**Kick-off: tracked remote-controlled orchard sprayer**

Growers with narrow, sloping orchards want to spray without sitting in the drift. We will build a tracked, remote-controlled, air-assisted sprayer for our dealers' catalogue, 300 a year.

**Work.** It carries 400 L and sprays at 20 bar, reaching 7 m to each side, with left and right switched separately. Powders must stay mixed. It sprays six hours a day, stopping only about five minutes for each refill. No more than 1 L may stay unsprayed on level ground.

**Travel.** It must do at least 45 m/min, climb 15% continuously when full, turn on that slope, and press no more than 40 kPa on the ground. Travel power is 2,400 W at 48 V, which suits the dealers' test gear. If the main power source fails, it must still drive for 30 minutes. It runs on the rubber track that dealers stock: 150 mm wide, 60 mm pitch, 48 links.

**Size.** For branches, gates and a small trailer: at most 2.0 m long, 1.05 m wide and 1.3 m high with everything shut, and 500 kg dry.

**Filling.** The opening is at least 200 mm across, no higher than 1.15 m, and opens by hand without tools.

**Safety.** A stop button on the machine, and loss of radio, must each stop travel, air and spray. Guards at the fan follow ISO 13857. Expect mud, rain, spray chemicals and pressure washing.

**Our shop.** We are farm-machinery fabricators. The toolroom can make and maintain only two hard tools (moulds or press tools) for this machine, and two fitters with a hoist assemble it.

**Design reasoning**

**What a full tank asks of the tracks**

I start with the mass. I allow 400 kg dry, so the full machine weighs 800 kg, or 7,850 N. Five road wheels a side at 210 mm pitch put 840 mm of track on the ground: 7,850 / (2 × 0.15 × 0.84) gives 31 kPa.

On a 15% slope the weight pulls back with 1,160 N. I add a tenth of the weight, 785 N, for rolling in soft ground. The track's cords run 105 mm from the sprocket's axis, so each sprocket needs 102 N m. A 1,200 W brushless motor through a 36:1 reducer gives 118 N m continuously. At 3,000 rpm that is 83 rpm at the sprocket, and 55 m/min.

Turning is harder. With a friction of 0.5, scrubbing takes 0.5 × 7,850 × 0.84 / 4 = 824 N m about the vertical, or 1,145 N per track at 720 mm gauge. The outer sprocket then needs 120 N m for the turn, 41 for rolling and 61 for the slope: 222 N m. The motor's peak is 300 and the reducer stands 320, so this works in short bursts only. Each motor has a spring-applied brake, which needs 1.7 N m to hold the full machine on the slope.

The sprocket is 450 HB wear steel. Its shaft runs in the reducer and, beyond the sprocket, in a 6206 bearing in the outer side plate. An overhung sprocket would put the whole 2.9 kN peak pull on the reducer's own bearings.

The road wheels have no suspension. Each turns on two 6204 bearings behind lip seals. If a stone leaves the machine standing on one wheel a side, each bearing takes 2 kN. Its middle lies 21.5 mm from the plate's, so the 20 mm C45 axle sees 54 MPa.

**Where 400 litres go**

Tank and engine could stand side by side. But with a 500 mm wide tank at the edge of the permitted width, the liquid sits 275 mm off centre. Even with some 70 kg of engine, generator and pump opposite, one track would carry 66% of the full weight, and the balance would shift as the tank empties. So the tank goes in front over the full width, with the engine bay behind it and the fan last.

A moulded plastic tank needs a large mould, and I have better uses for both hard tools. I fold 1.5 mm stainless 304 instead: 960 mm long, 864 wide, 525 high, with bevelled shoulders and nose for the branches. It holds about 402 L up to the roof. A baffle at 505 mm slows the surge, and flat bars stiffen the end walls.

The tank rests on four rubber strips on the deck's cross tubes. The front two lie 220 and 436 mm ahead of the front posts. With 1,125 N on each strip, a deck rail sees 562 N × (0.220 + 0.436) m = 369 N m, about 106 MPa in 40 × 40 × 2 tube. A jolt that doubles it takes 212 of S355's 355 MPa; fatigue at the welds has yet to be worked out. Posts carry the deck on two 60 × 60 × 3 beams that run through to the outer track plates.

The suction pipe's mouth stands 10 mm above the bottom of a spun sump, which is 80 mm wide there. That leaves 0.07 L in the sump and about 0.2 L in the drain line; a 120 mm bottom with the mouth at 19 mm would keep 0.26 L in the sump. The pipe comes down at 45 degrees, so its end is cut level: cut square, it would strike the bottom. The pump's surplus returns through an 18 × 2 mm pipe, as wide inside as its hose, and eight 2.5 mm jets along the floor, to keep powders moving.

**Air, pressure and charge from one engine**

Fan and pump take an estimated 2.8 and 1.7 kW. Six hours of that is 27 kWh, nearly nine 48 V, 65 Ah packs of 27 kg. Even without engine and generator the machine would pass 500 kg. So a petrol engine does the spraying and also charges one such pack.

Driving fan and pump electrically would pass their power through generator and motor. At 85% each, 4.5 kW becomes 6.2, and with 1.9 for charging the engine's 8.1 kW is gone. Belts lose about 0.3 kW, so the total is 6.7. Two XPA belts drive the fan at 2,570 rpm through a clutch. A third drives the pump at 920 rpm, and a fourth the starter-generator.

The belts run to shafts on the frame, so engine rubbers would let them slacken. I bolt the engine solid to a sliding plate with a jack screw; an endurance run must show that welds and electrics stand the vibration. Engine, pump and generator each move 20 mm in to take a belt and 15 out to tighten it.

An axial rotor blows forward against a deflector, which turns the air outward past twelve nozzles. I estimate 3.9 m³/s. About 278 degrees of the 91 mm gap are open, 0.19 m² at 430 mm radius, so the air leaves near 20 m/s. The nine blades are moulded in PA6-GF30, 2,700 a year, which earns the first hard tool. Aluminium hub halves squeeze their shanks, and a cross bolt secures each. The tips clear the drum by 3.7 mm at their corners. The second tool presses the wheel dishes, 6,000 a year.

A few round pieces are spun over formers, and pads and seals are cut with steel-rule dies; neither needs a hard tool. Most other pieces suit laser, brake, saw and lathe. That asks for flat blanks with open bends, mostly square-cut tubes and simple turned hubs. Chassis and track frames are welded in a jig and powder coated. Wetted tank parts are 304 and TIG welded. Tracks, bearings, engine, pump, reducers, valves and all electrics but the control board are bought.

**Wires, hoses and the stop**

The battery and a sealed control box sit on a tray under the deck, where their weight is low. Each motor controller draws at most 45 A, behind a 100 A fuse, isolator and contactor, in 16 mm² cores. Motor cables leave through glands and are clipped to the front beam. The generator has its own 60 A fuse on the battery's side of the isolator, so that branch stays live when the isolator is open. A slipped spanner could short it, so safe isolation is missed there. A two-pole isolator must break both branches, and the generator must stand being cut off. The bundle on the left post is full, so a way to the panel for two more 16 mm² cores has to be worked out.

The stop button cuts the 12 V feed to all switched outputs, the throttle actuator and both controllers' enable inputs. It needs no software. Loss of radio acts through the control board. If that hung, the tracks would run on, so a 10 A watchdog relay on the board breaks the same 12 V feed 0.2 s after the chip's last pulse.

Twelve 0.8 mm nozzles at 20 bar pass about 16 L/min, so a fill lasts some 25 minutes. Each bank has its own valve and a 7 mm hose, at 3.5 m/s. The suction hose is 19 mm, for 2 m/s at the pump's 35 L/min.

**Putting it together, and getting back in**

The fitters start with the coated chassis and add rollers, drives and wheels. An endless track goes on with its idler forward and the rear road wheel out. The control box on its tray and the generator come from below. The fan, built aside, bolts on at the rear; engine, pump and belts follow. Battery and box lid drop between the cross tubes, and tank, hood and hoses finish it.

Oil, belts, air cleaner and fuel are reached from the left, the pump from the right. Battery and control box are the price of the low tray: the tank must come off first.

**Against the brief**

- 400 L: met, with 402 L under the roof. Only the neck's 3.5 L is left for slopes and foam.
- 20 bar: met by the 25 bar pump. Separate sides: met. Mixing and the 7 m reach: to be tested.
- Six hours: to be tested. The 4.8 L petrol tank should last about three fills. A five-minute refill needs 80 L/min through the strainer, also untested.
- Residue: to be tested. On level ground 0.07 L stays in the sump, 0.2 in the drain line, 0.3 in the filter, 0.06 in the agitator and 0.2 in the hoses. That makes 0.83 L, and the test must show what the pump and the 0.57 L suction pipe add. The flat tank floor must first get a fall to the sump: a 0.2 mm film on its 0.8 m² would take 0.16 of the other 0.17 L. With the wider sump and a 27 mm bore in the agitator it would be 1.2 L. Nose-down on 15%, an estimated 15 L stay behind.
- Speed: met, 55 m/min. Slope: met, 102 of 118 N m. Turning on it: to be tested; 222 N m is within the 300 N m peak, but the motors' heating is open.
- Ground pressure: missed with a full tank. The average is 31 kPa, but the tank's weight lies ahead of the tracks' middle, so their front end presses an estimated 50 kPa. The track frames must move 90 mm forward, with the beams, posts, tray and the cross tubes above it. Some 30% of the weight goes along, battery included, so this cuts the offset e from 86 to 23 mm, and 31 × (1 + 6e / 840) from 50 to 36 kPa. That is on the level: on the 15% slope a centre of mass some 0.5 m up shifts e by 75 mm, for 43 kPa uphill and 53 downhill, so a longer ground contact must be worked out too. Scales under both ends must confirm that; balance uphill with an empty tank must then be worked out. So must the cables from the tray to the engine bay, the ways out for battery and box lid, and the place of the drain lever, which would hang 5 mm beside the right motor's brake.
- 2,400 W, 48 V and stock track: met.
- Driving home: met with the battery at least half charged. A full 3.1 kWh at 85% efficiency gives 1.1 hours at full power. Nothing guards that half yet: at full power the tracks draw 2.8 kW and the generator returns 1.4, so a charge gauge with a warning must be added.
- Size: met. It is 1,811 mm long over the bolt heads and 1,150 high; it is 947 wide, or 962 with the pump at the end of its belt travel.
- Mass: 400 kg against 500, to be confirmed on the scales.
- Filler: met, 220 mm through the strainer, in a neck that ends at 1,035 mm, with a hand knob.
- Stops: met by the circuit for the button; loss of radio and the fan's run-down to be tested.
- Mud, chemicals and pressure washing: to be tested.
- Fan guards: met at the rear, with 11 mm gaps 105 mm from the blades, where 100 are asked. Missed in the outlet: the screen's 8 mm gaps 52 mm away pass, but its last ring leaves 9.7 mm to the nozzle ring, which asks for 80 mm and has some 60. The screen must get a 17th ring, and no gap over 8 mm.
- Two hard tools: met. Assembly by two fitters at 300 a year: to be tested on the first batch.

Other weak spots remain. The carrier rollers and the sprockets' outer bearings rely on the bearings' own seals; if the tests let mud past, lip seals must be added. Nothing senses people or trees, so the operator must keep the machine in sight. Someone behind it could still be run over, so protection is missed there: bumper switches at both ends, in the 189 mm of length still free, must break the stop button's feed. From 0.92 m/s the machine needs 86 mm to brake at a friction of 0.5, or 125 down the 15% slope, and 9 mm more for every 10 ms of delay, so the bumpers' travel and a lower speed in reverse have to be worked out together. The two-pole isolator, the shifted track frames, the longer ground contact, the bumper switches, the floor's fall, the charge gauge and the screen's ring are not in the model below yet, and all seven hold up its release.

design.py (build123d, millimetres) builds the pieces and their assembly, and ends with product, the parts list, where each made piece names the folder of its shop programs. Its other words: bodies: what moves as one, the first standing still; joins: how the copies of a body hold; joints: a tree, each at 0 in the pose drawn; stops: copies that meet at the end of a range; couples: gears, screws, belts and cables; rolls: how it runs on the floor; cables: drawn only; order: each copy with the way it comes from, and how far; show: about six seconds of the product at work; along: threaded on before the wire is fixed; carries: the load of its use; yearly: how many are made in a year; spec: the ratings, loads, sizes and flows of such a product; drives: what moves each axis. Part 1 of 5:

FILE: design.py
import math

from build123d import *

# Tracked orchard sprayer, 400 L. X points forward from the seam between tank and hood; the pump window is on the right, at -y.

# ---------------------------------------------------------------- sizes: body
SKIN, SKIN_R = 1.5, 2  # sheet of tank, hood and control box, and its bend radius
BODY_HALF, BEVEL = 432, 140
TANK_Z, SHOULDER_Z, ROOF_Z = 435, 820, 960
TANK_L, NOSE, HOOD_L = 960, 200, 525
WALL_H, TANK_H, ROOF_HALF = SHOULDER_Z - TANK_Z, ROOF_Z - TANK_Z, BODY_HALF - BEVEL
SEAM = 0.05  # gap at a welded edge
BAFFLE_X, BAFFLE_HOLE, BAFFLE_NOTCH = 505, 130, 70
RIB = (30, 4)  # flat bar on edge inside each end wall
SUMP_X, SUMP_D, SUMP_FLAT, SUMP_H, SUMP_LIP, SUMP_R, SUMP_HOLE = 378, 176, 80, 42, 16, 6, 184
PICKUP, PICKUP_RUN, PICKUP_LOW, PICKUP_SADDLE = (40, 2), 120, 403, 160  # tube; where it turns toward the sump, its mouth's height, its saddle from the mouth
AGITATOR, AGITATOR_DROP, AGITATOR_Z, AGITATOR_END, AGITATOR_SADDLES = (18, 2), 110, 460, 930, (260, 850)
JETS, JET_D, JET_PITCH, JET_DIP, SADDLE_T = 8, 2.5, 96, 5, 3
DRAIN_OUT, DRAIN_TAIL, DRAIN_HOSE, DRAIN_LUG = 28, 62, (33, 25), (5, 60)
SUCTION_AT, RETURN_AT = (-330, 494), (-386, 700)
G1, G34, G14 = (33.25, 2.309), (26.44, 1.814), (13.16, 1.337)  # pipe threads ISO 228: major diameter, pitch
BOSS_D, BOSS_SPIGOT, BOSS_H, BOSS_IN, BOSS_FLOOR = 50, 44, 20, 1.5, 4  # the last: where the return boss's thread ends
WINDOW = (-446, -142, 523, 687)  # pump window: x from, x to, z from, z to
WINDOW_R = 18
SWITCH_HOLE = (-452, -422, 769, 791)
ROOF_SLOT = (-350, -230, -58, 162)
PANEL_WINDOW = (-150, -50, 475, 700)  # for the isolator and the starter rope
HATCH_AT, HATCH, HATCH_BOLTS, HATCH_COVER = (-342, 625), (276, 280), (304, 308), (328, 332)  # on the left, for oil, belts and the engine's jack screw
TOP_HATCH_AT, TOP_HATCH, TOP_BOLTS, TOP_COVER = (-234, 102), (252, 136), (230, 160), (276, 182)  # on the left bevel: x, and down from the roof; for the air cleaner
FUEL_AT, FUEL_HOLE, STOP_AT, AERIAL_AT = (-290, 100), 84, (-66, 140), (-66, 60)  # on the left bevel
HOOD_CLIP = (-76, 760)
VENT_PITCH, VENT_SLOT, VENT_GRID = (85, 20), (70, 8), (3, 12)
HOOD_GAP = 1
HOOP_T, HOOP_R, HOOP_W = 4, 5, 40
HOOD_BOLT_X, STRIP_BOLT_Z, ROOF_BOLT_Y = -21, (492, 754), (-245, 0, 245)
TAB_T, TAB_L, TAB_W, TAB_HOLE = 6, 32, 28, 17.5
TAB_FOOT_X, TAB_ROOF_Y, DRIVER_HOLE = -500, 150, 16
RETAINER_T, RETAINER_R = 3, 3
STRIP_X, STRIP_Z, STRIP_WAVE = (-37, 32), (472, 772), 6
CORNER_Z, CORNER_KNEE, CORNER_LEG, CORNER_TOP, CORNER_BOLT = (386, 500), 425, 84, 40, 68

# ---------------------------------------------------------------- sizes: filler
NECK_X, NECK_D, NECK_T, NECK_TOP, FILL_HOLE = 315, 250, 3, 1035, 230
LID_D, LID_FLAT, LID_DOME, LID_CROWN, LID_SKIRT, LID_R = 286, 36, 116, 21, 13, 4
LID_VENT, DOUBLER_D, DOUBLER_T = (-21, 0, 8.5), 66, 4  # the breather's x, y and hole; the disc under the lugs
GASKET_T, GASKET_SQUEEZE, GASKET_D = 6, 2, (232, 268)  # closed-cell EPDM
LID_Z = NECK_TOP + GASKET_T - GASKET_SQUEEZE  # underside of the lid's brim
ARM_T, ARM_END, ARM_BACK, ARM_OPEN = 10, 14, 20, 125
HINGE_AT, LID_PIN_Z, SWING_AT = (160, 1080), 1096, (-155, 1009)
ARM_Z, ARM_CREST = (1078, 1108), 1116
PIN_D, PIN_HOLE, CHEEK_T, CHEEK_R, CHEEK_PLAY = 8, 8.3, 4, 12, 0.5
STOP_BACK, STOP_H = 30, 28
FORK_W, FORK_DEEP, FORK_T, FORK_SEAT = 20, 32, 3, 18
FORK_LIP = 3  # at its tips: the knob can't be knocked off
SWING_D, SWING_L, SWING_EYE, SWING_EYE_T = 12, 110, 22, 13
KNOB_D, KNOB_H, KNOB_HUB, KNOB_HUB_H, KNOB_BORE = 63, 42, 20, 21, 22
BASKET_D, BASKET_H, BASKET_RIM, BASKET_BAIL = 224, 150, 240, 55

# ---------------------------------------------------------------- sizes: chassis
TUBE, TUBE_WALL = 40, 2
DECK_Z, DECK_HALF, DECK_FRONT = 430, BODY_HALF + 1, TANK_L + 1
DECK_MID_Z, DECK_IN, RAIL_L = DECK_Z - TUBE / 2, DECK_HALF - TUBE, TANK_L - 2 + HOOD_L
CRUSH_D, CRUSH_WALL, CRUSH_SINK = 16, 2.5, 18  # at each bolt a sleeve is tapped through the tube, welded in the countersinks and dressed flush
BEAM, BEAM_WALL, BEAM_Z, BEAM_X = 60, 3, 190, (-125, 505)  # each runs between two road wheels to the outer plates
BEAM_PLAY, BOSS_TAPS = 1, ((8, 18), (6, 14))  # window in the inner plates; a boss's thread and depth below and above
REAR_X = TUBE / 2 - HOOD_L
PAD_X = (175, BEAM_X[1], 725, DECK_FRONT - TUBE / 2)  # cross tubes under the tank; battery and box lid pass on either side of the first
PAD_W, PAD_L, PAD_T = 32, 2 * BODY_HALF - 12, TANK_Z - DECK_Z
POST_Y, POST_L = 245, DECK_Z - TUBE - BEAM_Z - BEAM / 2
REAR_POST_Y, REAR_POST_Z, REAR_BAR_H = 295, 270, 20
FAN_POST_Y, FAN_POST_L, FAN_POST_BOLT = 110, 485, 455
BED_T, BED_R, BED_X, BED_H = 4, 4, (-368, -183), 36
STAND_X, STAND_W, STAND_H = (-62, 58), 150, 90
SLIDE_T, SLIDE_X, SLIDE_Y = 10, (-358, -193), (-25, 385)  # the engine's plate
CLAMP_X, CLAMP_Y = (-300, -220), (-10, 350)  # its bolts: those on the right from below, those on the left through the hatch
JACK_X, JACK_Y, JACK_Z, JACK_T = -338, (356, 404), 464, 10  # the lugs on the slide and on the rail
HANGER_T, HANGER_LOW, HANGER_SLOT = 5, -85, 50
COWL_SIDES, COWL_DEEP, COWL_LOW, COWL_FLANGE, COWL_SCREWS = (-115, 78), 50, -80, 25, (-60, -20)  # round the generator's belt, from its shaft
BAY_FLOOR_Z, SOCKET_HOLE = 396, 24
BELT_FIT, BELT_TAKE_UP = 20, 15  # how far engine, generator and pump slide in to take a belt, and out to tighten it
PANEL_Y = DECK_IN + 2 * TUBE_WALL
PANEL_T, PANEL_X, PANEL_H, RECEIVER_Z, ISOLATOR_Z = 3, (-120, -44), 145, 555, 510
M5, M6, M8, M10, M12 = 5.5, 6.6, 9, 11, 13  # clearance holes
WELD_NUT_HOLE = {8: 10.5, 10: 12.5}  # for the pilot of a weld nut, DIN 929

# ---------------------------------------------------------------- sizes: running gear
TRACK_Y, TRACK_W, TRACK_LINKS, TRACK_PITCH = 360, 150, 48, 60
TRACK_T, TRACK_CORD, LUG_H, WHEEL_SINK = 16, 5, 15, 1  # carcass, cords above its inner face, tread, the loaded wheels' dent
GUIDE_Y, GUIDE_H, TRACK_HOLE = (11, 25), 26, (32, 19)
PLATE_T, PLATE_OUT = 5, 74  # side plates: thickness, outer face from the track's middle
PLATE_IN = PLATE_OUT - PLATE_T
WHEEL_D, WHEEL_Z, WHEEL_PITCH, WHEEL_MID, WHEELS = 160, 110, 210, 190, 5
WHEEL_X = [WHEEL_MID + WHEEL_PITCH * (k - WHEELS // 2) for k in range(WHEELS)]
DRIVE_X, DRIVE_Z, IDLER_X, IDLER_D = 750, 230, -323, 200
PLATE_LOW, SCALLOP_Z, SCALLOP_FLAT, FOOT_FLAT, DRAIN_Z, DRAIN_D = 88, 107, 28, 32, 140, 16
HORN_Z, HORN_X, TAIL_X, NOSE_R = 290, (-314, -219), -358, 62
TOP_T, TOP_X = 4, (-167, 616)
AXLE_FIT, AXLE_HOLE, AXLE_THREAD, THREAD_HOLE, AXLE_END, CENTRE_D = 19.98, 20.4, 16, 16.4, 25, 6
AXLE_WASHER = (30, 17, 3)  # ISO 7089 M16
SLACKEN = 30  # travel of the idler to the front end of its slot
HUB_D, HUB_SEAT, HUB_BORE, HUB_HALF = 55, 54, 41, 57
B6204, B6206 = (20, 47, 14), (30, 62, 16)  # ball bearings ISO 15: bore, outside, width
SEAT_TIGHT, SEAT_DEEPER = 0.02, 0.1  # N7 seats; the inner spacer, not the shoulders, takes the nuts' pull
HUB_SEAL, SEAL_GAP = (30, 47, 7), 0.5  # shaft seal DIN 3760 AS; it also holds the outer spacer while the wheel goes in
HUB_END, WHEEL_PLAY = HUB_HALF + SEAL_GAP + HUB_SEAL[2], 0.3  # play to each plate, until the axle's nuts draw it in
SPACER_D, SPACER_BORE, SPACER_COLLAR = 28, 21, (40, 2)  # the collar centres the inner spacer for the axle
OUTER_SPACER, INNER_SPACER = PLATE_IN - WHEEL_PLAY - HUB_HALF, 2 * (HUB_HALF - B6204[2])
DISH_T, DISH_R, DISH_Y, DISH_WEB, DISH_CONE, DISH_H = 3, 8, 29, 52, 16, 35
DISH_HOLE = HUB_SEAT + 0.4
DISC_T, IDLER_HOLE, IDLER_HOLES, IDLER_PCD = 15, 44, 5, 126
TEETH, TOOTH_H, TOOTH_ROOT, TOOTH_TIP = 11, 14, 26, 10
SPROCKET_PCD, SPROCKET_BORE, SPROCKET_WINDOWS = 72, 46, (36, 124)  # the reducer's screws pass through the windows
FLANGE_D, FLANGE_T, FLANGE_PCD, FLANGE_BOSS, FLANGE_BOSS_H = 125, 9, 104, 82, 5
FLANGE_MOUTH, FLANGE_PILOT, FLANGE_DEEP = 55, 72, 18
PILOT_HOLE, FLOAT_HOLE, SCREW_WAY = 72.4, 74, 14  # the reducer is centred by its plate, the flange by the reducer's shaft
SPROCKET_HUB = (90, 12, 40, PLATE_OUT + DISC_T / 2 - FLANGE_DEEP)  # flange diameter and thickness, nose diameter, length from the sprocket's inner face
BLOCK, BLOCK_T, BLOCK_W, BLOCK_AXLE, BLOCK_HOLE, SCREW_OUT = (50, 30), 5, 36, 34, 20.5, 18  # rolled angle; the axle's distance from its heel
LUG_X, LUG_T, LUG_W, TENSION_L = -232, 8, 28, 100
ROLLER_X, ROLLER_D, ROLLER_W, ROLLER_LIP = 210, 60, 20, 41
ROLLER_Z = DRIVE_Z + IDLER_D / 2 - ROLLER_D / 2
EAR_T, EAR_W, EAR_TOP, EAR_FOOT, EAR_BOLT = 4, 42, 14, (64, 44), (20, 30)
ROLLER_PIN_HEAD, ROLLER_PIN_L, ROLLER_PIN_TAP = (26, 4), B6204[2] + OUTER_SPACER - 0.5, 15
MOTOR_BACK, REDUCER_T, REDUCER_RATIO, MOTOR_BOLTS = 90, 75, 36, 120
MOTOR_D, MOTOR_L, BRAKE_D, BRAKE_L = 140, 115, 100, 34

# ---------------------------------------------------------------- sizes: fan, measured rearward from the deflector's front face
FAN_Z, FAN_T, FAN_R, FAN_FOOT, FAN_KNEE = 640, 2, 430, (340, 340), 240
RING_Z, DRUM_D, DRUM_L, RIM_D = 93, 582, 204, 622
RIM_Z = RING_Z + FAN_T + DRUM_L
GUARD_PCD, GUARD_BOLTS = 602, 6
GUARD = (30, 14, 19, 3, 6)  # rings: first radius, pitch, number, wire; spokes' wire. Gaps of 11 stand 105 from the blades, ISO 13857
SCREEN, SCREEN_R, SPOKES = (122.5, 10.5, 16, 2.5, 5), 295, 12  # in the outlet, gaps of 8 stand 52 from the blades
NOZZLES, NOZZLE_R, NOZZLE_TOP = 12, 360, 428
NOZZLE_STEP = 70 / 3
NOZZLE_AT = [90 + NOZZLE_STEP * (k - (NOZZLES - 1) / 2) for k in range(NOZZLES)]
ROD_AT, ROD_D = [a + NOZZLE_STEP / 2 for a in NOZZLE_AT[1:-2]], 10
TEE_Z, TEE_HALF, SOCKET = 18, 28, 14
VALVE_AT, VALVE_HALF, VALVE_BOLTS = (175, -305), 38, 28
CONE_D, CONE_TOP, CONE_H, CONE_R, CONE_HOLE = 480, 180, 100, 10, 50
SEAT_T, SEAT_W, SEAT_HOLE, UCF_BOLTS = 12, 112, 46, 83  # UCF206
SKID, SKID_WALL, SKID_Y, SKID_L = (30, 15), 1.5, 300, 288
STAY, STAY_ON, STAY_Z = (25, 50), 36, 266  # section, degrees below the drum's middle, place
SHIELD_HALF, SHIELD_Z, SHIELD_LIP = 250, 286, 24
FAN_BOLTS = [(s * y, z) for s in (-1, 1) for y, z in ((190, DECK_MID_Z), (REAR_POST_Y, 355), (FAN_POST_Y, DECK_Z + FAN_POST_BOLT))]
SHAFT_D, SHAFT_FIT, END_D, END_FIT, END_TAP = 30, 29.98, 25, 24.98, 24
SHAFT_Z, PULLEY_SEAT, ROTOR_SEAT = (-53, 155), 56, 31  # shoulders and seats
END_WASHER_D, END_WASHER_T, END_BOLT_L = 36, 6, 25
KEY_W, KEY_H, KEY_DEEP, KEY_CLEAR, PULLEY_KEY, ROTOR_KEY = 8, 7, 4, 3.3, 40, 25  # DIN 6885
ROTOR_D, ROTOR_T, BLADES, BLADE_ANGLE, BLADE_BOLT_R = 180, 16, 9, 38, 68
ROTOR_LAND, ROTOR_RELIEF = 64, 0.3  # the halves meet only at the shaft, so that their bolts squeeze the shanks
SHANK_D, SHANK_R, BLADE_PIN = 20, (45, 92), 6.2
SPAR = ((152, 1), (138, 3.5), (126, 5), (114, 6.5), (103, 8))  # the shank runs out into the blade
BLADE_ROWS = ((96, 70, 0), (140, 96, 6), (210, 94, 14), (282, 92, 19))  # radius, chord, degrees flatter than the root: 3.9 m3/s for 2.8 kW
BLADE_BACK, BLADE_FACE = 3, 1.4
BLADE_CORE = ((45, 6.4), (92, 5.9), (136, 1.5))  # radius along the blade, radius of the hollow

# ---------------------------------------------------------------- sizes: engine bay and electrics
ENGINE_AT, CRANK_H = (-372, 213, DECK_Z + SLIDE_T), 133  # bolted solid, as its belts run to shafts on the frame
CLEANER, CLEANER_H = (140, 260, -285, -150, 355), 60  # on the engine: x from, x to, y from, y to, seat
SHIELD_X, SHIELD_Y, SHIELD_TOP = (-8, 130), (-276, -150), (305, 510)  # round the silencer
SHIELD_BOLT_Y, SHIELD_BOLT_Z = (-260, -200), (405, 430)  # in the rear leg, and in the front one above the air cleaner
SHIELD_BOSS, SHIELD_PLAY = (14, 18, 14), 0.3  # on the silencer: diameter, length, thread; play at the front leg, until its bolts draw it in
FUEL_NECK, FUEL_OUT, FUEL_THREAD = 44, 30, 16
ENGINE_FEET, ENGINE_FOOT_T, CLUTCH_PIN_R = [(x, y) for x in (45, 148) for y in (-110, 86)], 16, 78
CRANK = (ENGINE_AT[1], ENGINE_AT[2] + CRANK_H)
GENERATOR, GENERATOR_BOLTS = (113, 271), 100
PUMP_X, PUMP, PUMP_FEET = -338, (-220, 590), (84, 70)
ENGINE_PD, FAN_PD, TAKEOFF_PD, PUMP_PD = 100, 140, 80, 224  # pitch diameters
BELT_W, BELT_H, BELT_TOP, BELT_ANGLE, GROOVE_H, GROOVE_PITCH = 12.7, 10, 2.8, 40, 14, 15  # section SPA, ISO 4183 and 4184
SHROUD_R, SHROUD_IN, SHROUD_H, SHROUD_HOLE, SHROUD_BOLTS = 131.5, 100, 45, 36, 60  # round the pump's pulley
SHROUD_T = 2.5  # its sheet and bend radius
PULLEY_W, TWIN_W = 22, 35
TWIN_X = -HOOD_L - SHAFT_Z[0]  # rear face of the twin pulleys
GENERATOR_X = ENGINE_AT[0] - 6  # front face of the generator's pulleys
COCK_X, COCK_Y, COCK_Z, COCK_OUT, COCK_TAIL, COCK_LEAN = 42, -185, 24, 35, 46, 38
INLET_Y, INLET_Z, INLET_OUT, INLET_TAIL = -200, -24, 43, 64
RETURN_PORT, GAUGE_AT = (-106, -162, 62), (62, -162, 34)
SPRAY_HOSE, SUCTION_HOSE, RETURN_HOSE = (12, 7), (25, 19), (20, 14)  # outside, bore
SUCTION_RIBS, RETURN_RIBS = (5, 0.6), (7, 1)
FILTER_X, FILTER_OUT = -125, (-46, 81)
TRAY_T, TRAY_HALF, TRAY_LIP, TRAY_BOLT_Y = 2.5, 220, 30, 150
TRAY_Z = BEAM_Z - BEAM / 2
BATTERY_X, BATTERY = 47, (200, 300, 250)
CHOCK, CHOCK_L = (8, 20), 200
BATTERY_PAD, BATTERY_PAD_Y, FOAM_T, FOAM_SQUEEZE = (130, 20), 130, 6, 2  # the battery is bedded in foam on five sides
PAD_GAP, SIDE_PAD_Z = FOAM_T - FOAM_SQUEEZE, 225
FUSE_Z, FUSE_BOLTS, STUD_L = 150, 72, 15  # on the strap's left side
STRAP_T, STRAP_W, STRAP_FOOT, STRAP_BOLT = 2, 140, 42, (50, 178)
BOX_X, BOX, BOX_LID_H, BOX_LID_PLAY = 310, (270, 430, 130), 26, 0.5
BOX_SCREWS, BOX_SCREW_Z = 110, 120
GLANDS = {"right motor": (BOX[0] / 2, -133, 72), "left motor": (BOX[0] / 2, 133, 72), "valves": (-BOX[0] / 2, -185, 45), "minus": (-BOX[0] / 2, 185, 45), "plus": (-BOX[0] / 2, 185, 88),
          "engine": (-60, -BOX[1] / 2, 80), "panel": (-60, BOX[1] / 2, 80)}
INSERTS, INSERT_PCD, GLAND_HOLE = {"Gland": (1, 14), "Core gland": (1, 8), "Twin gland": (2, 5), "Triple gland": (3, 5)}, 8, 25.4  # holes in the gland's rubber, their size
GLAND_KINDS = dict(zip(GLANDS, ("Gland", "Gland", "Twin gland", "Core gland", "Core gland", "Triple gland", "Triple gland")))
CLIP_W, CLIP_WALL, CLIP_LEGS, CLIP_ARM, TIE_W, TIE_T = 15, 2.3, 1.6, 11.2, 4.8, 1.3
BASE_X, BASE, BASE_BOLTS = 25, (204, 402, 8), [(x, s * 95) for x in (-15, 88) for s in (-1, 1)]
UNIT_EAR = 5
UNITS = {"controller": ([(0, -157), (0, 157)], (176, 0)), "contactor": ([(-65, 62)], (0, 68)), "minus bar": ([(-56, -2)], (72, 0)), "converter": ([(-62, -58)], (62, 0)),
         "resistor": ([(38, 78)], (62, 0))}  # places, spread of the two bolts
BOARD, BOARD_AT, BOARD_HOLES, BOARD_UP = (100, 90, 1.6), (46, 0), (90, 80), 10
OUTPUTS, OUTPUT_PITCH, PLUG_Y = ("clutch", "contactor", "ignition", "right valve", "left valve", "start"), 10.16, 35  # pairs of poles in one plug
PLUGS = {name: (OUTPUT_PITCH * k - 18, PLUG_Y) for k, name in enumerate(OUTPUTS)} | {"supply": (-41, 22), "stop": (-31, PLUG_Y), "receiver": (-30, -36), "sense": (-17, -36), "engine": (-3, -36), "tracks": (24, -36)}
HANDSET_AT, HANDSET_TURN, HANDSET = (-394, -152), 12, (156, 58, 150)

SUB = Mode.SUBTRACT
X, Y, Z = Vector(1, 0, 0), Vector(0, 1, 0), Vector(0, 0, 1)


# ---------------------------------------------------------------- features that many pieces use
def polar(r, angle):
    return r * math.cos(math.radians(angle)), r * math.sin(math.radians(angle))


def outline(points):
    """A flat face through corners (x, y) or (x, y, radius)."""
    corners, edges = [], []
    for before, corner, after in zip(points[-1:] + points[:-1], points, points[1:] + points[:1]):
        here, r = Vector(*corner[:2]), corner[2] if len(corner) > 2 else 0
        a, b = (Vector(*before[:2]) - here).normalized(), (Vector(*after[:2]) - here).normalized()
        half = math.radians(a.get_angle(b)) / 2
        corners.append((here + a * r / math.tan(half), here + (a + b).normalized() * (r / math.sin(half) - r), here + b * r / math.tan(half)) if r else (here,) * 3)
    for (start, middle, end), following in zip(corners, corners[1:] + corners[:1]):
        if (start - end).length > 1e-6:
            edges.append(Edge.make_three_point_arc(start, middle, end))
        if (following[0] - end).length > 1e-6:
            edges.append(Edge.make_line(end, following[0]))
    face = Face(Wire(edges))
    return face if face.normal_at().Z > 0 else -face


def folded(path, t, r):
    """The section of a bent sheet that lies to the left of the path, with inside radius r."""
    points, near, far = [Vector(*p) for p in path], [], []
    ways = [(b - a).normalized() for a, b in zip(points, points[1:])]
    for p, a, b in zip(points, ways[:1] + ways, ways + ways[-1:]):
        across, turn = Z.cross(a + b).normalized(), a.cross(b).Z
        q = p + across * t / across.dot(Z.cross(a))
        radii = (0, 0) if abs(turn) < 1e-6 else (r + t, r) if turn > 0 else (r, r + t)
        near.append((p.X, p.Y, radii[0]))
        far.append((q.X, q.Y, radii[1]))
    return outline(near + far[::-1])


def rectangle(x0, x1, y0, y1, r=0):
    return outline([(x0, y0, r), (x1, y0, r), (x1, y1, r), (x0, y1, r)])


def prism(face, plane, start, end, mode=Mode.ADD):
    extrude(plane.offset(start) * face, amount=end - start, dir=plane.z_dir, mode=mode)


def block(x0, x1, y0, y1, z0, z1, r=0, mode=Mode.ADD):
    prism(rectangle(x0, x1, y0, y1, r), Plane.XY, z0, z1, mode)


def rod(d, start, way, length, mode=Mode.ADD):
    add(Solid.make_cylinder(d / 2, length, Plane(start, z_dir=way)), mode=mode)


def hexagon(flats, start, way, length, mode=Mode.ADD):
    prism(outline([polar(flats / math.sqrt(3), 60 * k) for k in range(6)]), Plane(start, z_dir=way), 0, length, mode)


def turned(profile, mode=Mode.ADD):
    """Revolves corners (radius, z) about Z."""
    revolve(Plane.XZ * outline(profile), Axis.Z, mode=mode)


def holes(d, places):
    """Round holes in the sketch that is being drawn."""
    with Locations(*places):
        Circle(d / 2, mode=SUB)


def bolt_circle(d, count, start=0):
    return [polar(d / 2, start + 360 / count * k) for k in range(count)]


def corners(dx, dy):
    return [(sx * dx / 2, sy * dy / 2) for sx in (-1, 1) for sy in (-1, 1)]


def belt_slots(d, places, inward):
    """Slots along the sketch's y for bolts at the places; a belt goes slack toward inward (1 or -1)."""
    with Locations(*[(x, y + inward * (BELT_FIT - BELT_TAKE_UP) / 2) for x, y in places]):
        SlotCenterToCenter(BELT_FIT + BELT_TAKE_UP, d, rotation=90, mode=SUB)


def keyway(bore, z0, z1):
    block(0, bore / 2 + KEY_CLEAR, -KEY_W / 2, KEY_W / 2, z0, z1, mode=SUB)


def key_on(d, z, length, mode=Mode.ADD):
    """A round-ended key, or its seat, on the +x side of a shaft along Z."""
    prism(rectangle(-KEY_W / 2, KEY_W / 2, z - length / 2, z + length / 2, KEY_W / 2), Plane.YZ, d / 2 - KEY_DEEP, d / 2 - KEY_DEEP + KEY_H, mode)


def box_tube(w, h, wall, length, slant=(0, 0)):
    """Box tube along Z from z = 0, its ends mitred toward x."""
    with BuildPart() as tube:
        with BuildSketch(Plane.XY.offset(-w)):
            RectangleRounded(w, h, 2 * wall)
            RectangleRounded(w - 2 * wall, h - 2 * wall, wall, mode=SUB)
        extrude(amount=length + 2 * w)
        for z, angle, keep in ((0, slant[0], Keep.TOP), (length, slant[1], Keep.BOTTOM)):
            split(bisect_by=Plane((0, 0, z), z_dir=(-math.tan(math.radians(angle)), 0, 1)), keep=keep)
    return tube.part


def drilled_tube(side, wall, length, cross_holes, upright_holes=()):
    """Square tube with holes for sleeves through both walls, along x and along y."""
    with BuildPart() as tube:
        add(box_tube(side, side, wall, length))
        with Locations(*[Plane(way * s * side / 2 + Z * z, z_dir=way * s) for way, stations in ((X, cross_holes), (Y, upright_holes)) for z in stations for s in (-1, 1)]):
            CounterSinkHole(CRUSH_D / 2, CRUSH_SINK / 2, side / 2, counter_sink_angle=90)
    return tube.part


def bent_tube(size, corners):
    """Round tube through the corners, bent at twice its diameter."""
    d, wall = size
    with BuildPart() as tube:
        with BuildLine() as path:
            FilletPolyline(*corners, radius=2 * d)
        with BuildSketch(Plane(corners[0], z_dir=corners[1] - corners[0])):
            Circle(d / 2)
            Circle(d / 2 - wall, mode=SUB)
        sweep(path=path.wire())
    return tube.part


def annulus(outside, bore, height):
    with BuildPart() as ring:
        with BuildSketch():
            Circle(outside / 2)
            Circle(bore / 2, mode=SUB)
        extrude(amount=height)
    return ring.part


def sleeve(outside, bore, length, edge=0.5):
    with BuildPart() as ring:
        turned([(bore / 2, 0), (outside / 2 - edge, 0), (outside / 2, edge), (outside / 2, length - edge), (outside / 2 - edge, length), (bore / 2, length)])
    return ring.part


def wrap(wheels, grow):
    """The taut loop round wheels (x, y, radius), taken clockwise, at grow outside them."""
    spans, edges = [], []
    for (x0, y0, r0), (x1, y1, r1) in zip(wheels, wheels[1:] + wheels[:1]):
        spans.append(math.degrees(math.atan2(y1 - y0, x1 - x0) + math.acos((r0 - r1) / math.hypot(x1 - x0, y1 - y0))))
    on = lambda wheel, angle: Vector(*wheel[:2]) + Vector(*polar(wheel[2] + grow, angle))
    for wheel, following, comes, goes in zip(wheels, wheels[1:] + wheels[:1], spans[-1:] + spans[:-1], spans):
        edges.append(Edge.make_three_point_arc(on(wheel, comes), on(wheel, comes - (comes - goes) % 360 / 2), on(wheel, goes)))
        edges.append(Edge.make_line(on(wheel, goes), on(following, goes)))
    return edges


def band(wheels, inner, outer):
    return Face(Wire(wrap(wheels, outer)), [Wire(wrap(wheels, inner))])


# ---------------------------------------------------------------- chassis
RAIL_HOLES, RAIL_UPRIGHTS = [DECK_FRONT + RETAINER_T - CORNER_BOLT + HOOD_L], [TAB_FOOT_X + HOOD_L]
FRONT_HOLES = [DECK_IN + s * (DECK_HALF + RETAINER_T - CORNER_BOLT) for s in (-1, 1)]
REAR_HOLES = [DECK_IN + y for y, z in FAN_BOLTS if z == DECK_MID_Z]
REAR_POST_L, REAR_POST_HOLES = DECK_Z - TUBE - REAR_POST_Z, [FAN_BOLTS[1][1] - REAR_POST_Z]
FRAME_IN, BEAM_HALF = TRACK_Y - PLATE_OUT, TRACK_Y + PLATE_IN
BEAM_HOLES = [BEAM_HALF + s * TRAY_BOLT_Y for s in (-1, 1)]
REAR_BAR_L = 2 * REAR_POST_Y - TUBE


def make_deck_rail():
    return drilled_tube(TUBE, TUBE_WALL, RAIL_L, RAIL_HOLES, RAIL_UPRIGHTS)


def make_cross_tube():
    return box_tube(TUBE, TUBE, TUBE_WALL, 2 * DECK_IN)


def make_front_tube():
    return drilled_tube(TUBE, TUBE_WALL, 2 * DECK_IN, FRONT_HOLES)


def make_rear_tube():
    return drilled_tube(TUBE, TUBE_WALL, 2 * DECK_IN, REAR_HOLES)


def make_post():
    return box_tube(TUBE, TUBE, TUBE_WALL, POST_L)


def make_rear_post():
    return drilled_tube(TUBE, TUBE_WALL, REAR_POST_L, REAR_POST_HOLES)


def make_fan_post():
    return drilled_tube(TUBE, TUBE_WALL, FAN_POST_L, [FAN_POST_BOLT])


def make_rear_bar():
    return box_tube(TUBE, REAR_BAR_H, TUBE_WALL, REAR_BAR_L)


def make_beam():
    return drilled_tube(BEAM, BEAM_WALL, 2 * BEAM_HALF, BEAM_HOLES)


def make_tube_sleeve():
    return annulus(CRUSH_D, CRUSH_D - 2 * CRUSH_WALL, TUBE)


def tapped(d, pitch, top, depth, way=-1):
    """Corners of a blind tapped hole from its mouth at z = top to the drill's point."""
    core, drilled = (d - pitch) / 2, depth + 3 * pitch
    return [(d / 2, top), (d / 2, top + way * depth), (core, top + way * depth), (core, top + way * drilled), (0, top + way * (drilled + 0.6 * core))]


def make_beam_boss():
    """The tray is bolted to it from below, a cable clip from above."""
    (low, low_depth), (high, high_depth) = BOSS_TAPS
    with BuildPart() as boss:
        turned(tapped(low, 1.25, 0, low_depth, 1)[::-1] + [(CRUSH_D / 2, 0), (CRUSH_D / 2, BEAM)] + tapped(high, 1, BEAM, high_depth))
    return boss.part


PUMP_BOLTS = [(PUMP_X + x, PUMP[0] + y) for x, y in corners(*PUMP_FEET)]
ENGINE_BOLTS = [(ENGINE_AT[0] + x, ENGINE_AT[1] + y) for x, y in ENGINE_FEET]
RIGHT_CLAMPS, LEFT_CLAMPS = ([(x, y) for x in CLAMP_X] for y in CLAMP_Y)


def make_engine_bed():
    """A channel between the deck rails; a socket reaches the pump's bolts through it."""
    with BuildPart() as bed:
        prism(folded([(BED_X[1], -BED_H), (BED_X[1], 0), (BED_X[0], 0), (BED_X[0], -BED_H)], BED_T, BED_R), Plane.XZ, -DECK_IN, DECK_IN)
        with BuildSketch():
            add(rectangle(*BED_X, -DECK_IN, DECK_IN))
            belt_slots(M10, RIGHT_CLAMPS, -1)
            holes(WELD_NUT_HOLE[10], LEFT_CLAMPS)
            belt_slots(SOCKET_HOLE, PUMP_BOLTS[2:], 1)
        extrude(amount=-BED_H, mode=Mode.INTERSECT)
    return bed.part


def make_engine_slide():
    """The jack screw draws it to the left to tighten the fan belts, and four bolts clamp it on the bed."""
    with BuildPart() as slide:
        with BuildSketch():
            add(rectangle(*SLIDE_X, *SLIDE_Y, 8))
            holes(10, ENGINE_BOLTS + RIGHT_CLAMPS)
            belt_slots(M10, LEFT_CLAMPS, 1)
        extrude(amount=SLIDE_T)
    return slide.part


def lug_plate(width, height, d, t):
    """Stands on y = 0, with its hole at that height."""
    half = width / 2
    with BuildPart() as plate:
        with BuildSketch():
            add(outline([(-half, 0), (half, 0), (half, height + half, half), (-half, height + half, half)]))
            holes(d, [(0, height)])
        extrude(amount=t)
    return plate.part


def make_slide_lug():
    return lug_plate(LUG_W, JACK_Z - ENGINE_AT[2], 10, JACK_T)


def make_jack_lug():
    return lug_plate(LUG_W, JACK_Z - DECK_Z, M10, JACK_T)


DRAIN_BOSS_Z = TANK_Z - SUMP_H - SKIN
DRAIN_LINE_Z = DRAIN_BOSS_Z - BOSS_H - DRAIN_OUT


def make_drain_lug():
    return lug_plate(DRAIN_LUG[1], DECK_Z - TUBE - DRAIN_LINE_Z, G1[0] + 0.35, DRAIN_LUG[0])


def make_pump_stand():
    half = STAND_W / 2
    with BuildPart() as stand:
        prism(folded([(half, 0), (half, STAND_H), (-half, STAND_H), (-half, 0)], BED_T, BED_R), Plane.YZ, *STAND_X)
        with BuildSketch():
            add(rectangle(*STAND_X, -half, half))
            belt_slots(M8, corners(*PUMP_FEET), 1)
        extrude(amount=STAND_H, mode=Mode.INTERSECT)
    return stand.part


HANGER_SIDES = (COWL_SIDES[0] - COWL_FLANGE, COWL_SIDES[1] + COWL_FLANGE)
COWL_BOLTS = [(x + s * 11, y) for x, s in zip(HANGER_SIDES, (1, -1)) for y in COWL_SCREWS]


def make_generator_hanger():
    """Seen from the rear, y up: the generator comes from below with its pulley on, and is pulled down to tighten its belt."""
    (left, right), half, top = HANGER_SIDES, HANGER_SLOT / 2, DECK_Z - BED_T - BED_R - GENERATOR[1]
    with BuildPart() as hanger:
        with BuildSketch():
            add(outline([(left, HANGER_LOW, 6), (-half, HANGER_LOW, 6), (-half, BELT_FIT + half, half), (half, BELT_FIT + half, half), (half, HANGER_LOW, 6), (right, HANGER_LOW, 6), (right, top), (left, top)]))
            belt_slots(M8, corners(GENERATOR_BOLTS, GENERATOR_BOLTS), 1)
            holes(6, COWL_BOLTS)
        extrude(amount=HANGER_T)
    return hanger.part


def make_belt_cowl():
    """Shuts in the generator's pulley and belt, from the hanger up to the bay floor."""
    (left, right), relief, top = COWL_SIDES, 2 * SKIN + SKIN_R, BAY_FLOOR_Z - 1 - GENERATOR[1]
    with BuildPart() as cowl:
        prism(folded([(HANGER_SIDES[0], 0), (left, 0), (left, COWL_DEEP), (right, COWL_DEEP), (right, 0), (HANGER_SIDES[1], 0)], SKIN, SKIN_R), Plane.XZ, -top, -COWL_LOW - relief)
        prism(folded([(COWL_LOW + SKIN, 1), (COWL_LOW + SKIN, COWL_DEEP), (0, COWL_DEEP)], SKIN, SKIN_R), Plane.YZ, left + SKIN + SKIN_R, right - SKIN - SKIN_R)
        for x, y in COWL_BOLTS:
            rod(M6, (x, y, 0), Z, SKIN, SUB)
    return cowl.part


def make_bay_floor():
    """Shuts the belts off from below. It has notches for the hanger, the generator's belt and a socket on the pump's bolts."""
    front, (hanger, cowl) = BED_X[0], ([GENERATOR[0] - x for x in sides[::-1]] for sides in (HANGER_SIDES, COWL_SIDES))
    (x, near), (_, far), half = *PUMP_BOLTS[:2], SOCKET_HOLE / 2
    with BuildPart() as floor:
        with BuildSketch():
            add(rectangle(TUBE - HOOD_L, front, -DECK_IN, DECK_IN))
            add(rectangle(front - HANGER_T - 0.5, front, hanger[0] - 0.5, hanger[1] + 0.5), mode=SUB)
            add(rectangle(front - HANGER_T - COWL_DEEP, front, *cowl), mode=SUB)
            add(rectangle(x - half, front, near - BELT_TAKE_UP - half, far + BELT_FIT + half), mode=SUB)
        extrude(amount=SKIN)
    return floor.part


SHIELD_BOLTS = [([Vector(x, y, z) for y in SHIELD_BOLT_Y], out) for x, z, out in zip(SHIELD_X, SHIELD_BOLT_Z, (-X, X))]  # each leg's holes, and its outside
SHIELD_SEATS = [(p - out * (SKIN + play), out) for (points, out), play in zip(SHIELD_BOLTS, (0, SHIELD_PLAY)) for p in points]


def make_heat_shield():
    """A chimney round the silencer, up to the roof slot: it keeps the heat off fuel tank and air cleaner. Both its legs are bolted. In the engine's coordinates."""
    (rear, front), (right, left) = SHIELD_X, SHIELD_Y
    with BuildPart() as shield:
        prism(folded([(front, right), (front, left), (rear, left), (rear, right)], SKIN, SKIN_R), Plane.XY, *SHIELD_TOP)
        for points, out in SHIELD_BOLTS:
            for p in points:
                rod(M6, p, -out, SKIN, SUB)
    return shield.part


def make_belt_shroud():
    """Keeps the hand that works the cocks off the pump's pulley; +x is toward the window."""
    r, relief = SHROUD_R, 3 * SHROUD_T
    with BuildPart() as shroud:
        prism(folded([(-r, SHROUD_H), (-r, 0), (r, 0), (r, SHROUD_H)], SHROUD_T, SHROUD_T), Plane.YZ, -SHROUD_IN, r - relief)
        prism(folded([(0, 0), (r, 0), (r, SHROUD_H)], SHROUD_T, SHROUD_T), Plane.XZ, relief - r, r - relief)
        rod(SHROUD_HOLE, (0, 0, 0), Z, SHROUD_T, SUB)
        for s in (-1, 1):
            rod(M6, (0, s * SHROUD_BOLTS / 2, 0), Z, SHROUD_T, SUB)
    return shroud.part


CLUTCH_ARM, CLUTCH_ARM_W = (2, 6), 30  # the coil's torque arm: its two faces, its width
CLUTCH_FLOAT = 2  # the arm's play on its spacer, along the shaft and across it
CLUTCH_SEAT = CLUTCH_ARM[1] + CLUTCH_FLOAT  # of the bolt's head
CLUTCH_SPACER = ENGINE_AT[0] - GENERATOR_X + PULLEY_W + CLUTCH_SEAT


def make_clutch_spacer():
    """Stands through the slot in the clutch's arm, and comes out with its bolt to let the generator's belt pass."""
    return annulus(CRUSH_D, CRUSH_D - 2 * CRUSH_WALL, CLUTCH_SPACER)


def make_switch_panel():
    with BuildPart() as panel:
        with BuildSketch():
            add(outline([(PANEL_X[0], DECK_Z), (PANEL_X[1], DECK_Z), (PANEL_X[1], DECK_Z + PANEL_H, 10), (PANEL_X[0], DECK_Z + PANEL_H, 10)]))
            holes(22.4, [(sum(PANEL_X) / 2, ISOLATOR_Z)])  # IEC 60947-5-1, 22 mm
        extrude(amount=PANEL_T)
    return panel.part


def body_path(inset, foot):
    """The section of tank and hood from the left foot over the roof, inset from their outer face."""
    corner = inset * math.tan(math.radians(22.5))
    left = [(BODY_HALF - inset, foot), (BODY_HALF - inset, WALL_H - corner), (ROOF_HALF - corner, TANK_H - inset)]
    return left + [(-y, z) for y, z in left[::-1]]


def hood_bolt_holes(d):
    for z in STRIP_BOLT_Z:
        rod(d, (HOOD_BOLT_X, -DECK_HALF, z - TANK_Z), Y, 2 * DECK_HALF, SUB)
    for y in ROOF_BOLT_Y:
        rod(d, (HOOD_BOLT_X, y, TANK_H), -Z, 2 * HOOP_T, SUB)


def make_hoop():
    with BuildPart() as hoop:
        prism(folded(body_path(SKIN, DECK_Z - TANK_Z), HOOP_T, HOOP_R), Plane.YZ, -HOOD_GAP - HOOP_W, -HOOD_GAP)
        hood_bolt_holes(WELD_NUT_HOLE[10])
    return hoop.part


def make_tank_pad():
    with BuildPart() as pad:
        block(-PAD_W / 2, PAD_W / 2, -PAD_L / 2, PAD_L / 2, 0, PAD_T)
    return pad.part


# ---------------------------------------------------------------- running gear
def on_nose(point, side):
    """Where a line from the point touches the round nose of the side plate."""
    dx, dz = point[0] - DRIVE_X, point[1] - DRIVE_Z
    x, z = polar(NOSE_R, math.degrees(math.atan2(dz, dx) + side * math.acos(NOSE_R / math.hypot(dx, dz))))
    return DRIVE_X + x, DRIVE_Z + z


FLANGE_BOLTS, REDUCER_BOLTS, SPROCKET_BOLTS = bolt_circle(FLANGE_PCD, 4), bolt_circle(FLANGE_PCD, 4, 45), bolt_circle(SPROCKET_PCD, 4)


def side_plate(axle_hole, drive_hole, circles, beams=()):
    between = [x + WHEEL_PITCH / 2 for x in WHEEL_X[:-1]]
    reach = WHEEL_PITCH / 2 - FOOT_FLAT
    scallops = [p for x in between for p in ((x - reach, PLATE_LOW), (x - SCALLOP_FLAT, SCALLOP_Z), (x + SCALLOP_FLAT, SCALLOP_Z), (x + reach, PLATE_LOW))]
    toe, dip = (WHEEL_X[-1] + 45, PLATE_LOW), (TOP_X[1], DRIVE_Z)
    horn = [(TOP_X[0], DRIVE_Z), (HORN_X[1], HORN_Z), (HORN_X[0], HORN_Z), (TAIL_X, HORN_Z - 30), (TAIL_X, 170), (TAIL_X + 28, 130), (WHEEL_X[0] - 42, PLATE_LOW)]
    with BuildPart() as plate:
        with BuildSketch():
            with BuildLine():
                Polyline(on_nose(dip, -1), dip, *horn, *scallops, toe, on_nose(toe, 1))
                ThreePointArc(on_nose(toe, 1), (DRIVE_X + NOSE_R, DRIVE_Z), on_nose(dip, -1))
            make_face()
            with Locations((IDLER_X, DRIVE_Z)):
                SlotCenterPoint((-SLACKEN, 0), (SLACKEN, 0), AXLE_HOLE, mode=SUB)
            holes(axle_hole, [(x, WHEEL_Z) for x in WHEEL_X])
            holes(DRAIN_D, [(x, DRAIN_Z) for x in between])
            holes(drive_hole, [(DRIVE_X, DRIVE_Z)])
            for x in beams:
                with Locations((x, BEAM_Z + BEAM_PLAY / 2)):
                    RectangleRounded(BEAM + BEAM_PLAY, BEAM + BEAM_PLAY, 2 * BEAM_WALL, mode=SUB)
            for d, places in circles:
                holes(d, [(DRIVE_X + x, DRIVE_Z + z) for x, z in places])
        extrude(amount=PLATE_T)
    return plate.part


def make_outer_plate():
    """The reducer's screws pass through it, where the hub flange covers it."""
    return side_plate(AXLE_HOLE, FLOAT_HOLE, ((WELD_NUT_HOLE[8], FLANGE_BOLTS), (SCREW_WAY, REDUCER_BOLTS)))


def make_inner_plate():
    """The beams pass through it, and the axles' shoulders stop on it."""
    return side_plate(THREAD_HOLE, PILOT_HOLE, ((M8, REDUCER_BOLTS),), BEAM_X)


EAR_BOLTS = [(ROLLER_X + x, y) for x, y in corners(2 * EAR_BOLT[0], 2 * (PLATE_OUT - EAR_BOLT[1]))]


def make_top_plate():
    with BuildPart() as plate:
        with BuildSketch():
            add(rectangle(*TOP_X, -PLATE_IN, PLATE_IN))
            holes(M8, EAR_BOLTS)
        extrude(amount=TOP_T)
    return plate.part


def make_tension_lug():
    return lug_plate(LUG_W, SCREW_OUT, M12, LUG_T)


def make_tension_block():
    """Its long leg, along x, lies under the idler's axle nut; the tension screw stands in the short one."""
    (long, short), t = BLOCK, BLOCK_T
    with BuildPart() as angle:
        prism(outline([(0, 0), (long, 0), (long, t), (t, t), (t, short), (0, short)]), Plane.XY, 0, BLOCK_W)
        rod(BLOCK_HOLE, (BLOCK_AXLE, 0, BLOCK_W / 2), Y, t, SUB)
        rod(M12, (0, SCREW_OUT, BLOCK_W / 2), X, t, SUB)
    return angle.part


def make_wheel_dish():
    with BuildPart() as dish:
        section = folded([(DISH_HOLE / 2, 0), (DISH_WEB, 0), (WHEEL_D / 2, DISH_CONE), (WHEEL_D / 2, DISH_H)], DISH_T, DISH_R)
        revolve(Plane.XZ * section, Axis.Z)
    return dish.part


HUB_BEARING, HUB_SHOULDER = B6204[1] - SEAT_TIGHT, HUB_HALF - B6204[2] - SEAT_DEEPER
HUB_OUTSIDE = [(HUB_SEAT / 2 - 0.5, HUB_END), (HUB_SEAT / 2, HUB_END - 0.5), (HUB_SEAT / 2, DISH_Y), (HUB_D / 2, DISH_Y)]
HUB_INSIDE = [(HUB_BEARING / 2 + 0.5, HUB_END), (HUB_BEARING / 2, HUB_END - 0.5), (HUB_BEARING / 2, HUB_SHOULDER), (HUB_BORE / 2, HUB_SHOULDER)]


def make_wheel_hub():
    half = HUB_INSIDE[::-1] + HUB_OUTSIDE
    with BuildPart() as hub:
        turned(half + [(r, -z) for r, z in half[::-1]])
    return hub.part


def axle_end(shoulder, face):
    """Corners of one M16 end, from its centre hole to the journal; the washer lies at face."""
    tip, r = face + AXLE_END, AXLE_THREAD / 2
    return [(0, tip - CENTRE_D / 2 * math.sqrt(3)), (CENTRE_D / 2, tip), (r - 1.5, tip), (r, tip - 1.5), (r, shoulder), (AXLE_FIT / 2 - 0.5, shoulder), (AXLE_FIT / 2, shoulder - 0.5)]

WHEEL_ENDS = ((PLATE_OUT - 1, PLATE_OUT), (PLATE_IN, PLATE_OUT))  # outer and inner end: shoulder, face
IDLER_ENDS = ((PLATE_OUT + BLOCK_T - 1, PLATE_OUT + BLOCK_T),) * 2


def axle(outer, inner):
    with BuildPart() as shaft:
        turned(axle_end(*outer) + [(r, -z) for r, z in axle_end(*inner)[::-1]])
    return shaft.part


def make_wheel_axle():
    return axle(*WHEEL_ENDS)


def make_idler_axle():
    return axle(*IDLER_ENDS)


def make_inner_spacer():
    return sleeve(SPACER_D, SPACER_BORE, INNER_SPACER)


def make_spacer_collar():
    return annulus(SPACER_COLLAR[0], SPACER_D + 0.3, SPACER_COLLAR[1])


OUTER_SPACER_EDGE = 1  # leads it into the seal, and the wheel in between the plates


def make_outer_spacer():
    return sleeve(HUB_SEAL[0], SPACER_BORE, OUTER_SPACER, OUTER_SPACER_EDGE)


def make_idler_disc():
    with BuildPart() as disc:
        with BuildSketch():
            Circle(IDLER_D / 2)
            holes(HUB_D + 0.4, [(0, 0)])
            holes(IDLER_HOLE, bolt_circle(IDLER_PCD, IDLER_HOLES))
        extrude(amount=DISC_T)
    return disc.part


def make_sprocket():
    """Its teeth enter the holes between the track's steel links, which lie on the root circle."""
    root = IDLER_D / 2
    foot = math.sqrt(root**2 - (TOOTH_ROOT / 2) ** 2)
    tooth = outline([(foot, -TOOTH_ROOT / 2), (root + TOOTH_H, -TOOTH_TIP / 2, 3), (root + TOOTH_H, TOOTH_TIP / 2, 3), (foot, TOOTH_ROOT / 2)])
    with BuildPart() as sprocket:
        with BuildSketch():
            Circle(root)
            with PolarLocations(0, TEETH):
                add(tooth)
            holes(SPROCKET_BORE + 0.4, [(0, 0)])
            holes(M10, SPROCKET_BOLTS)
            holes(SPROCKET_WINDOWS[0], bolt_circle(SPROCKET_WINDOWS[1], 4, 45))
        extrude(amount=DISC_T)
    return sprocket.part


def sprocket_hub_profile():
    """Outside and bore, each from the nose to the back of the flange."""
    flange, thick, nose, length = SPROCKET_HUB
    bore, pilot = SHAFT_D / 2, SPROCKET_BORE / 2
    return ([(nose / 2, length), (nose / 2, length - 4), (pilot, length - 12), (pilot, 0), (flange / 2, 0), (flange / 2, 0.5 - thick), (flange / 2 - 0.5, -thick)],
            [(bore + 0.5, length), (bore, length - 0.5), (bore, 0.5 - thick), (bore + 0.5, -thick)])


def make_sprocket_hub():
    (outside, inside), (_, thick, _, length) = sprocket_hub_profile(), SPROCKET_HUB
    with BuildPart() as hub:
        turned(outside + inside[::-1])
        keyway(SHAFT_D, -thick, length)
        for x, y in SPROCKET_BOLTS:
            rod(10, (x, y, 0), -Z, thick, SUB)
    return hub.part


FLANGE_SEAT = (B6206[1] - SEAT_TIGHT) / 2
FLANGE_FRONT = [(FLANGE_BOSS / 2 - 1, FLANGE_T + FLANGE_BOSS_H), (FLANGE_BOSS / 2, FLANGE_T + FLANGE_BOSS_H - 1), (FLANGE_BOSS / 2, FLANGE_T), (FLANGE_D / 2 - 1, FLANGE_T), (FLANGE_D / 2, FLANGE_T - 1)]
FLANGE_BACK = [(FLANGE_PILOT / 2 - 1, -FLANGE_DEEP), (FLANGE_PILOT / 2, 1 - FLANGE_DEEP), (FLANGE_PILOT / 2, 0), (FLANGE_D / 2, 0)]
FLANGE_INSIDE = [(FLANGE_SEAT + 0.5, -FLANGE_DEEP), (FLANGE_SEAT, 0.5 - FLANGE_DEEP), (FLANGE_SEAT, B6206[2] - FLANGE_DEEP), (FLANGE_MOUTH / 2, B6206[2] - FLANGE_DEEP), (FLANGE_MOUTH / 2, FLANGE_T + FLANGE_BOSS_H)]


def make_hub_flange():
    with BuildPart() as flange:
        turned(FLANGE_INSIDE + FLANGE_FRONT + FLANGE_BACK[::-1])
        for x, y in FLANGE_BOLTS:
            rod(M8, (x, y, 0), Z, FLANGE_T, SUB)
    return flange.part


def make_roller_ear():
    """Origin under its heel; the foot points to +y."""
    rise, (foot_w, foot_l) = ROLLER_Z - DRIVE_Z, EAR_FOOT
    with BuildPart() as ear:
        prism(folded([(0, rise + EAR_TOP), (0, 0), (foot_l, 0)], EAR_T, EAR_T), Plane.YZ, -EAR_W / 2, EAR_W / 2)
        prism(rectangle(-foot_w / 2, foot_w / 2, 3 * EAR_T, foot_l, 3), Plane.XY, 0, EAR_T)
        for s in (-1, 1):
            prism(outline([(s * EAR_W / 2, rise - 12), (s * EAR_W / 2, rise + EAR_TOP), (s * 9, rise + EAR_TOP)]), Plane.XZ, -EAR_T, 0, SUB)
            rod(M8, (s * EAR_BOLT[0], EAR_BOLT[1], 0), Z, EAR_T, SUB)
        rod(M8, (0, 0, rise), Y, EAR_T, SUB)
    return ear.part


ROLLER_OUTSIDE = [(ROLLER_D / 2 - 2, ROLLER_W), (ROLLER_D / 2, ROLLER_W - 2), (ROLLER_D / 2, 2), (ROLLER_D / 2 - 2, 0)]
ROLLER_INSIDE = [(HUB_BEARING / 2 + 0.5, ROLLER_W), (HUB_BEARING / 2, ROLLER_W - 0.5), (HUB_BEARING / 2, ROLLER_W - B6204[2]), (ROLLER_LIP / 2, ROLLER_W - B6204[2]), (ROLLER_LIP / 2, 0)]


def make_carrier_roller():
    """Its lip lies between bearing and ear, so that it can't walk off."""
    with BuildPart() as roller:
        turned(ROLLER_OUTSIDE + ROLLER_INSIDE[::-1])
    return roller.part


ROLLER_PIN = [(AXLE_FIT / 2 - 0.5, ROLLER_PIN_L), (AXLE_FIT / 2, ROLLER_PIN_L - 0.5), (AXLE_FIT / 2, 0), (ROLLER_PIN_HEAD[0] / 2, 0), (ROLLER_PIN_HEAD[0] / 2, -ROLLER_PIN_HEAD[1])]


def make_roller_pin():
    with BuildPart() as pin:
        turned(ROLLER_PIN + [(0, -ROLLER_PIN_HEAD[1])] + tapped(8, 1.25, ROLLER_PIN_L, ROLLER_PIN_TAP)[::-1])
    return pin.part


# ---------------------------------------------------------------- tank; origin under the middle of its rear edge
BEVEL_L, NOSE_L = BEVEL * math.sqrt(2), math.hypot(NOSE, BEVEL)
TANK_IN = BODY_HALF - SKIN - SEAM


def make_tank_shell():
    flat = (SKIN + SKIN_R) * math.tan(math.radians(22.5))  # from a sharp corner to where its bend begins
    with BuildPart() as shell:
        prism(folded(body_path(0, 0), SKIN, SKIN_R), Plane.YZ, 0, TANK_L)
        block(TANK_L - NOSE, TANK_L, -ROOF_HALF, ROOF_HALF, TANK_H - 10, TANK_H, mode=SUB)
        for s in (-1, 1):
            bevel = Plane((0, s * BODY_HALF, WALL_H), x_dir=X, z_dir=(0, s, 1))
            prism(outline([(TANK_L, -s * flat), (TANK_L - NOSE, -s * (BEVEL_L - flat)), (TANK_L - NOSE, -s * (BEVEL_L + 5)), (TANK_L, -s * (BEVEL_L + 5))]), bevel, -6, 1, SUB)
        rod(FILL_HOLE, (NECK_X, 0, TANK_H), -Z, SKIN, SUB)
    return shell.part


def make_tank_front():
    """Its slanted edges stand back from the shell's, and the corner welds fill them out."""
    slope = Plane((TANK_L, 0, WALL_H), x_dir=Y, z_dir=(BEVEL, 0, NOSE))
    top, back = NOSE_L - 0.9, 2.3
    with BuildPart() as front:
        prism(folded([(TANK_L, SKIN), (TANK_L, WALL_H), (TANK_L - NOSE * top / NOSE_L, WALL_H + BEVEL * top / NOSE_L)], SKIN, SKIN_R), Plane.XZ, -TANK_IN, TANK_IN)
        for s in (-1, 1):
            prism(outline([(s * (BODY_HALF - back - 1), 1.9), (s * (ROOF_HALF - back), NOSE_L), (s * BODY_HALF, NOSE_L), (s * BODY_HALF, 1.9)]), slope, -5, 1, SUB)
            prism(rectangle(*sorted((s * (BODY_HALF - back - 1), s * BODY_HALF)), WALL_H - 3, WALL_H + 5), Plane.YZ, TANK_L - 8, TANK_L, SUB)  # bend relief
    return front.part


def tank_section():
    return outline([(y, z, SKIN_R if z > SKIN else 0) for y, z in body_path(SKIN + SEAM, SKIN)])


def make_tank_rear():
    with BuildPart() as wall:
        with BuildSketch():
            add(tank_section())
            holes(BOSS_SPIGOT + 0.4, [(y, z - TANK_Z) for y, z in (SUCTION_AT, RETURN_AT)])
        extrude(amount=SKIN)
    return wall.part


def make_tank_baffle():
    with BuildPart() as baffle:
        with BuildSketch():
            add(tank_section())
            holes(2 * BAFFLE_NOTCH, [(y, SKIN) for y in (-BODY_HALF, 0, BODY_HALF)] + [(0, TANK_H)])  # liquid passes below, air above
            holes(BAFFLE_HOLE, [(y, z) for y in (-240, 0, 240) for z in (170, 340)])
        extrude(amount=SKIN)
    return baffle.part


def make_tank_floor():
    with BuildPart() as floor:
        with BuildSketch():
            add(rectangle(0, TANK_L, -TANK_IN, TANK_IN))
            holes(SUMP_HOLE, [(SUMP_X, 0)])
        extrude(amount=SKIN)
    return floor.part


SUMP_INSIDE = [(SUMP_FLAT / 2, SUMP_H), (SUMP_D / 2, 0), (SUMP_D / 2 + SUMP_LIP, 0)]


def make_sump():
    """Upside down; its lip is welded under the floor."""
    with BuildPart() as sump:
        revolve(Plane.XZ * folded([(BOSS_SPIGOT / 2 + 0.2, SUMP_H)] + SUMP_INSIDE, SKIN, SUMP_R), Axis.Z)
    return sump.part


PICKUP_TURN = Vector(PICKUP_RUN, *SUCTION_AT)
PICKUP_WAY = (Vector(SUMP_X, 0, PICKUP_TURN.Z) - PICKUP_TURN).normalized()
PICKUP_PATH = [Vector(BOSS_IN, *SUCTION_AT), PICKUP_TURN, Vector(SUMP_X, 0, PICKUP_TURN.Z) - PICKUP_WAY * (PICKUP_TURN.Z - PICKUP_LOW), Vector(SUMP_X, 0, PICKUP_LOW)]
AGITATOR_PATH = [Vector(x, RETURN_AT[0], z) for x, z in ((BOSS_IN, RETURN_AT[1]), (AGITATOR_DROP, RETURN_AT[1]), (AGITATOR_DROP, AGITATOR_Z), (AGITATOR_END, AGITATOR_Z))]
JET_AT, JET_WAY = [AGITATOR_PATH[-1] - X * (20 + JET_PITCH * k) for k in range(JETS)], Vector(0, *polar(1, -JET_DIP))


def make_pickup():
    """From the suction boss down into the sump, where its slanting end is cut level. In the machine's coordinates."""
    with BuildPart() as pipe:
        add(bent_tube(PICKUP, PICKUP_PATH[:-1] + [PICKUP_PATH[-1] + (PICKUP_WAY - Z) * PICKUP[0]]))
        split(bisect_by=Plane.XY.offset(PICKUP_LOW), keep=Keep.TOP)
    return pipe.part


def make_agitator():
    """Leads the pump's surplus down along the right wall; its jets sweep the floor on both sides of the baffle. In the machine's coordinates."""
    with BuildPart() as pipe:
        add(bent_tube(AGITATOR, AGITATOR_PATH))
        for point in JET_AT:
            rod(JET_D, point, JET_WAY, AGITATOR[0], SUB)
    return pipe.part
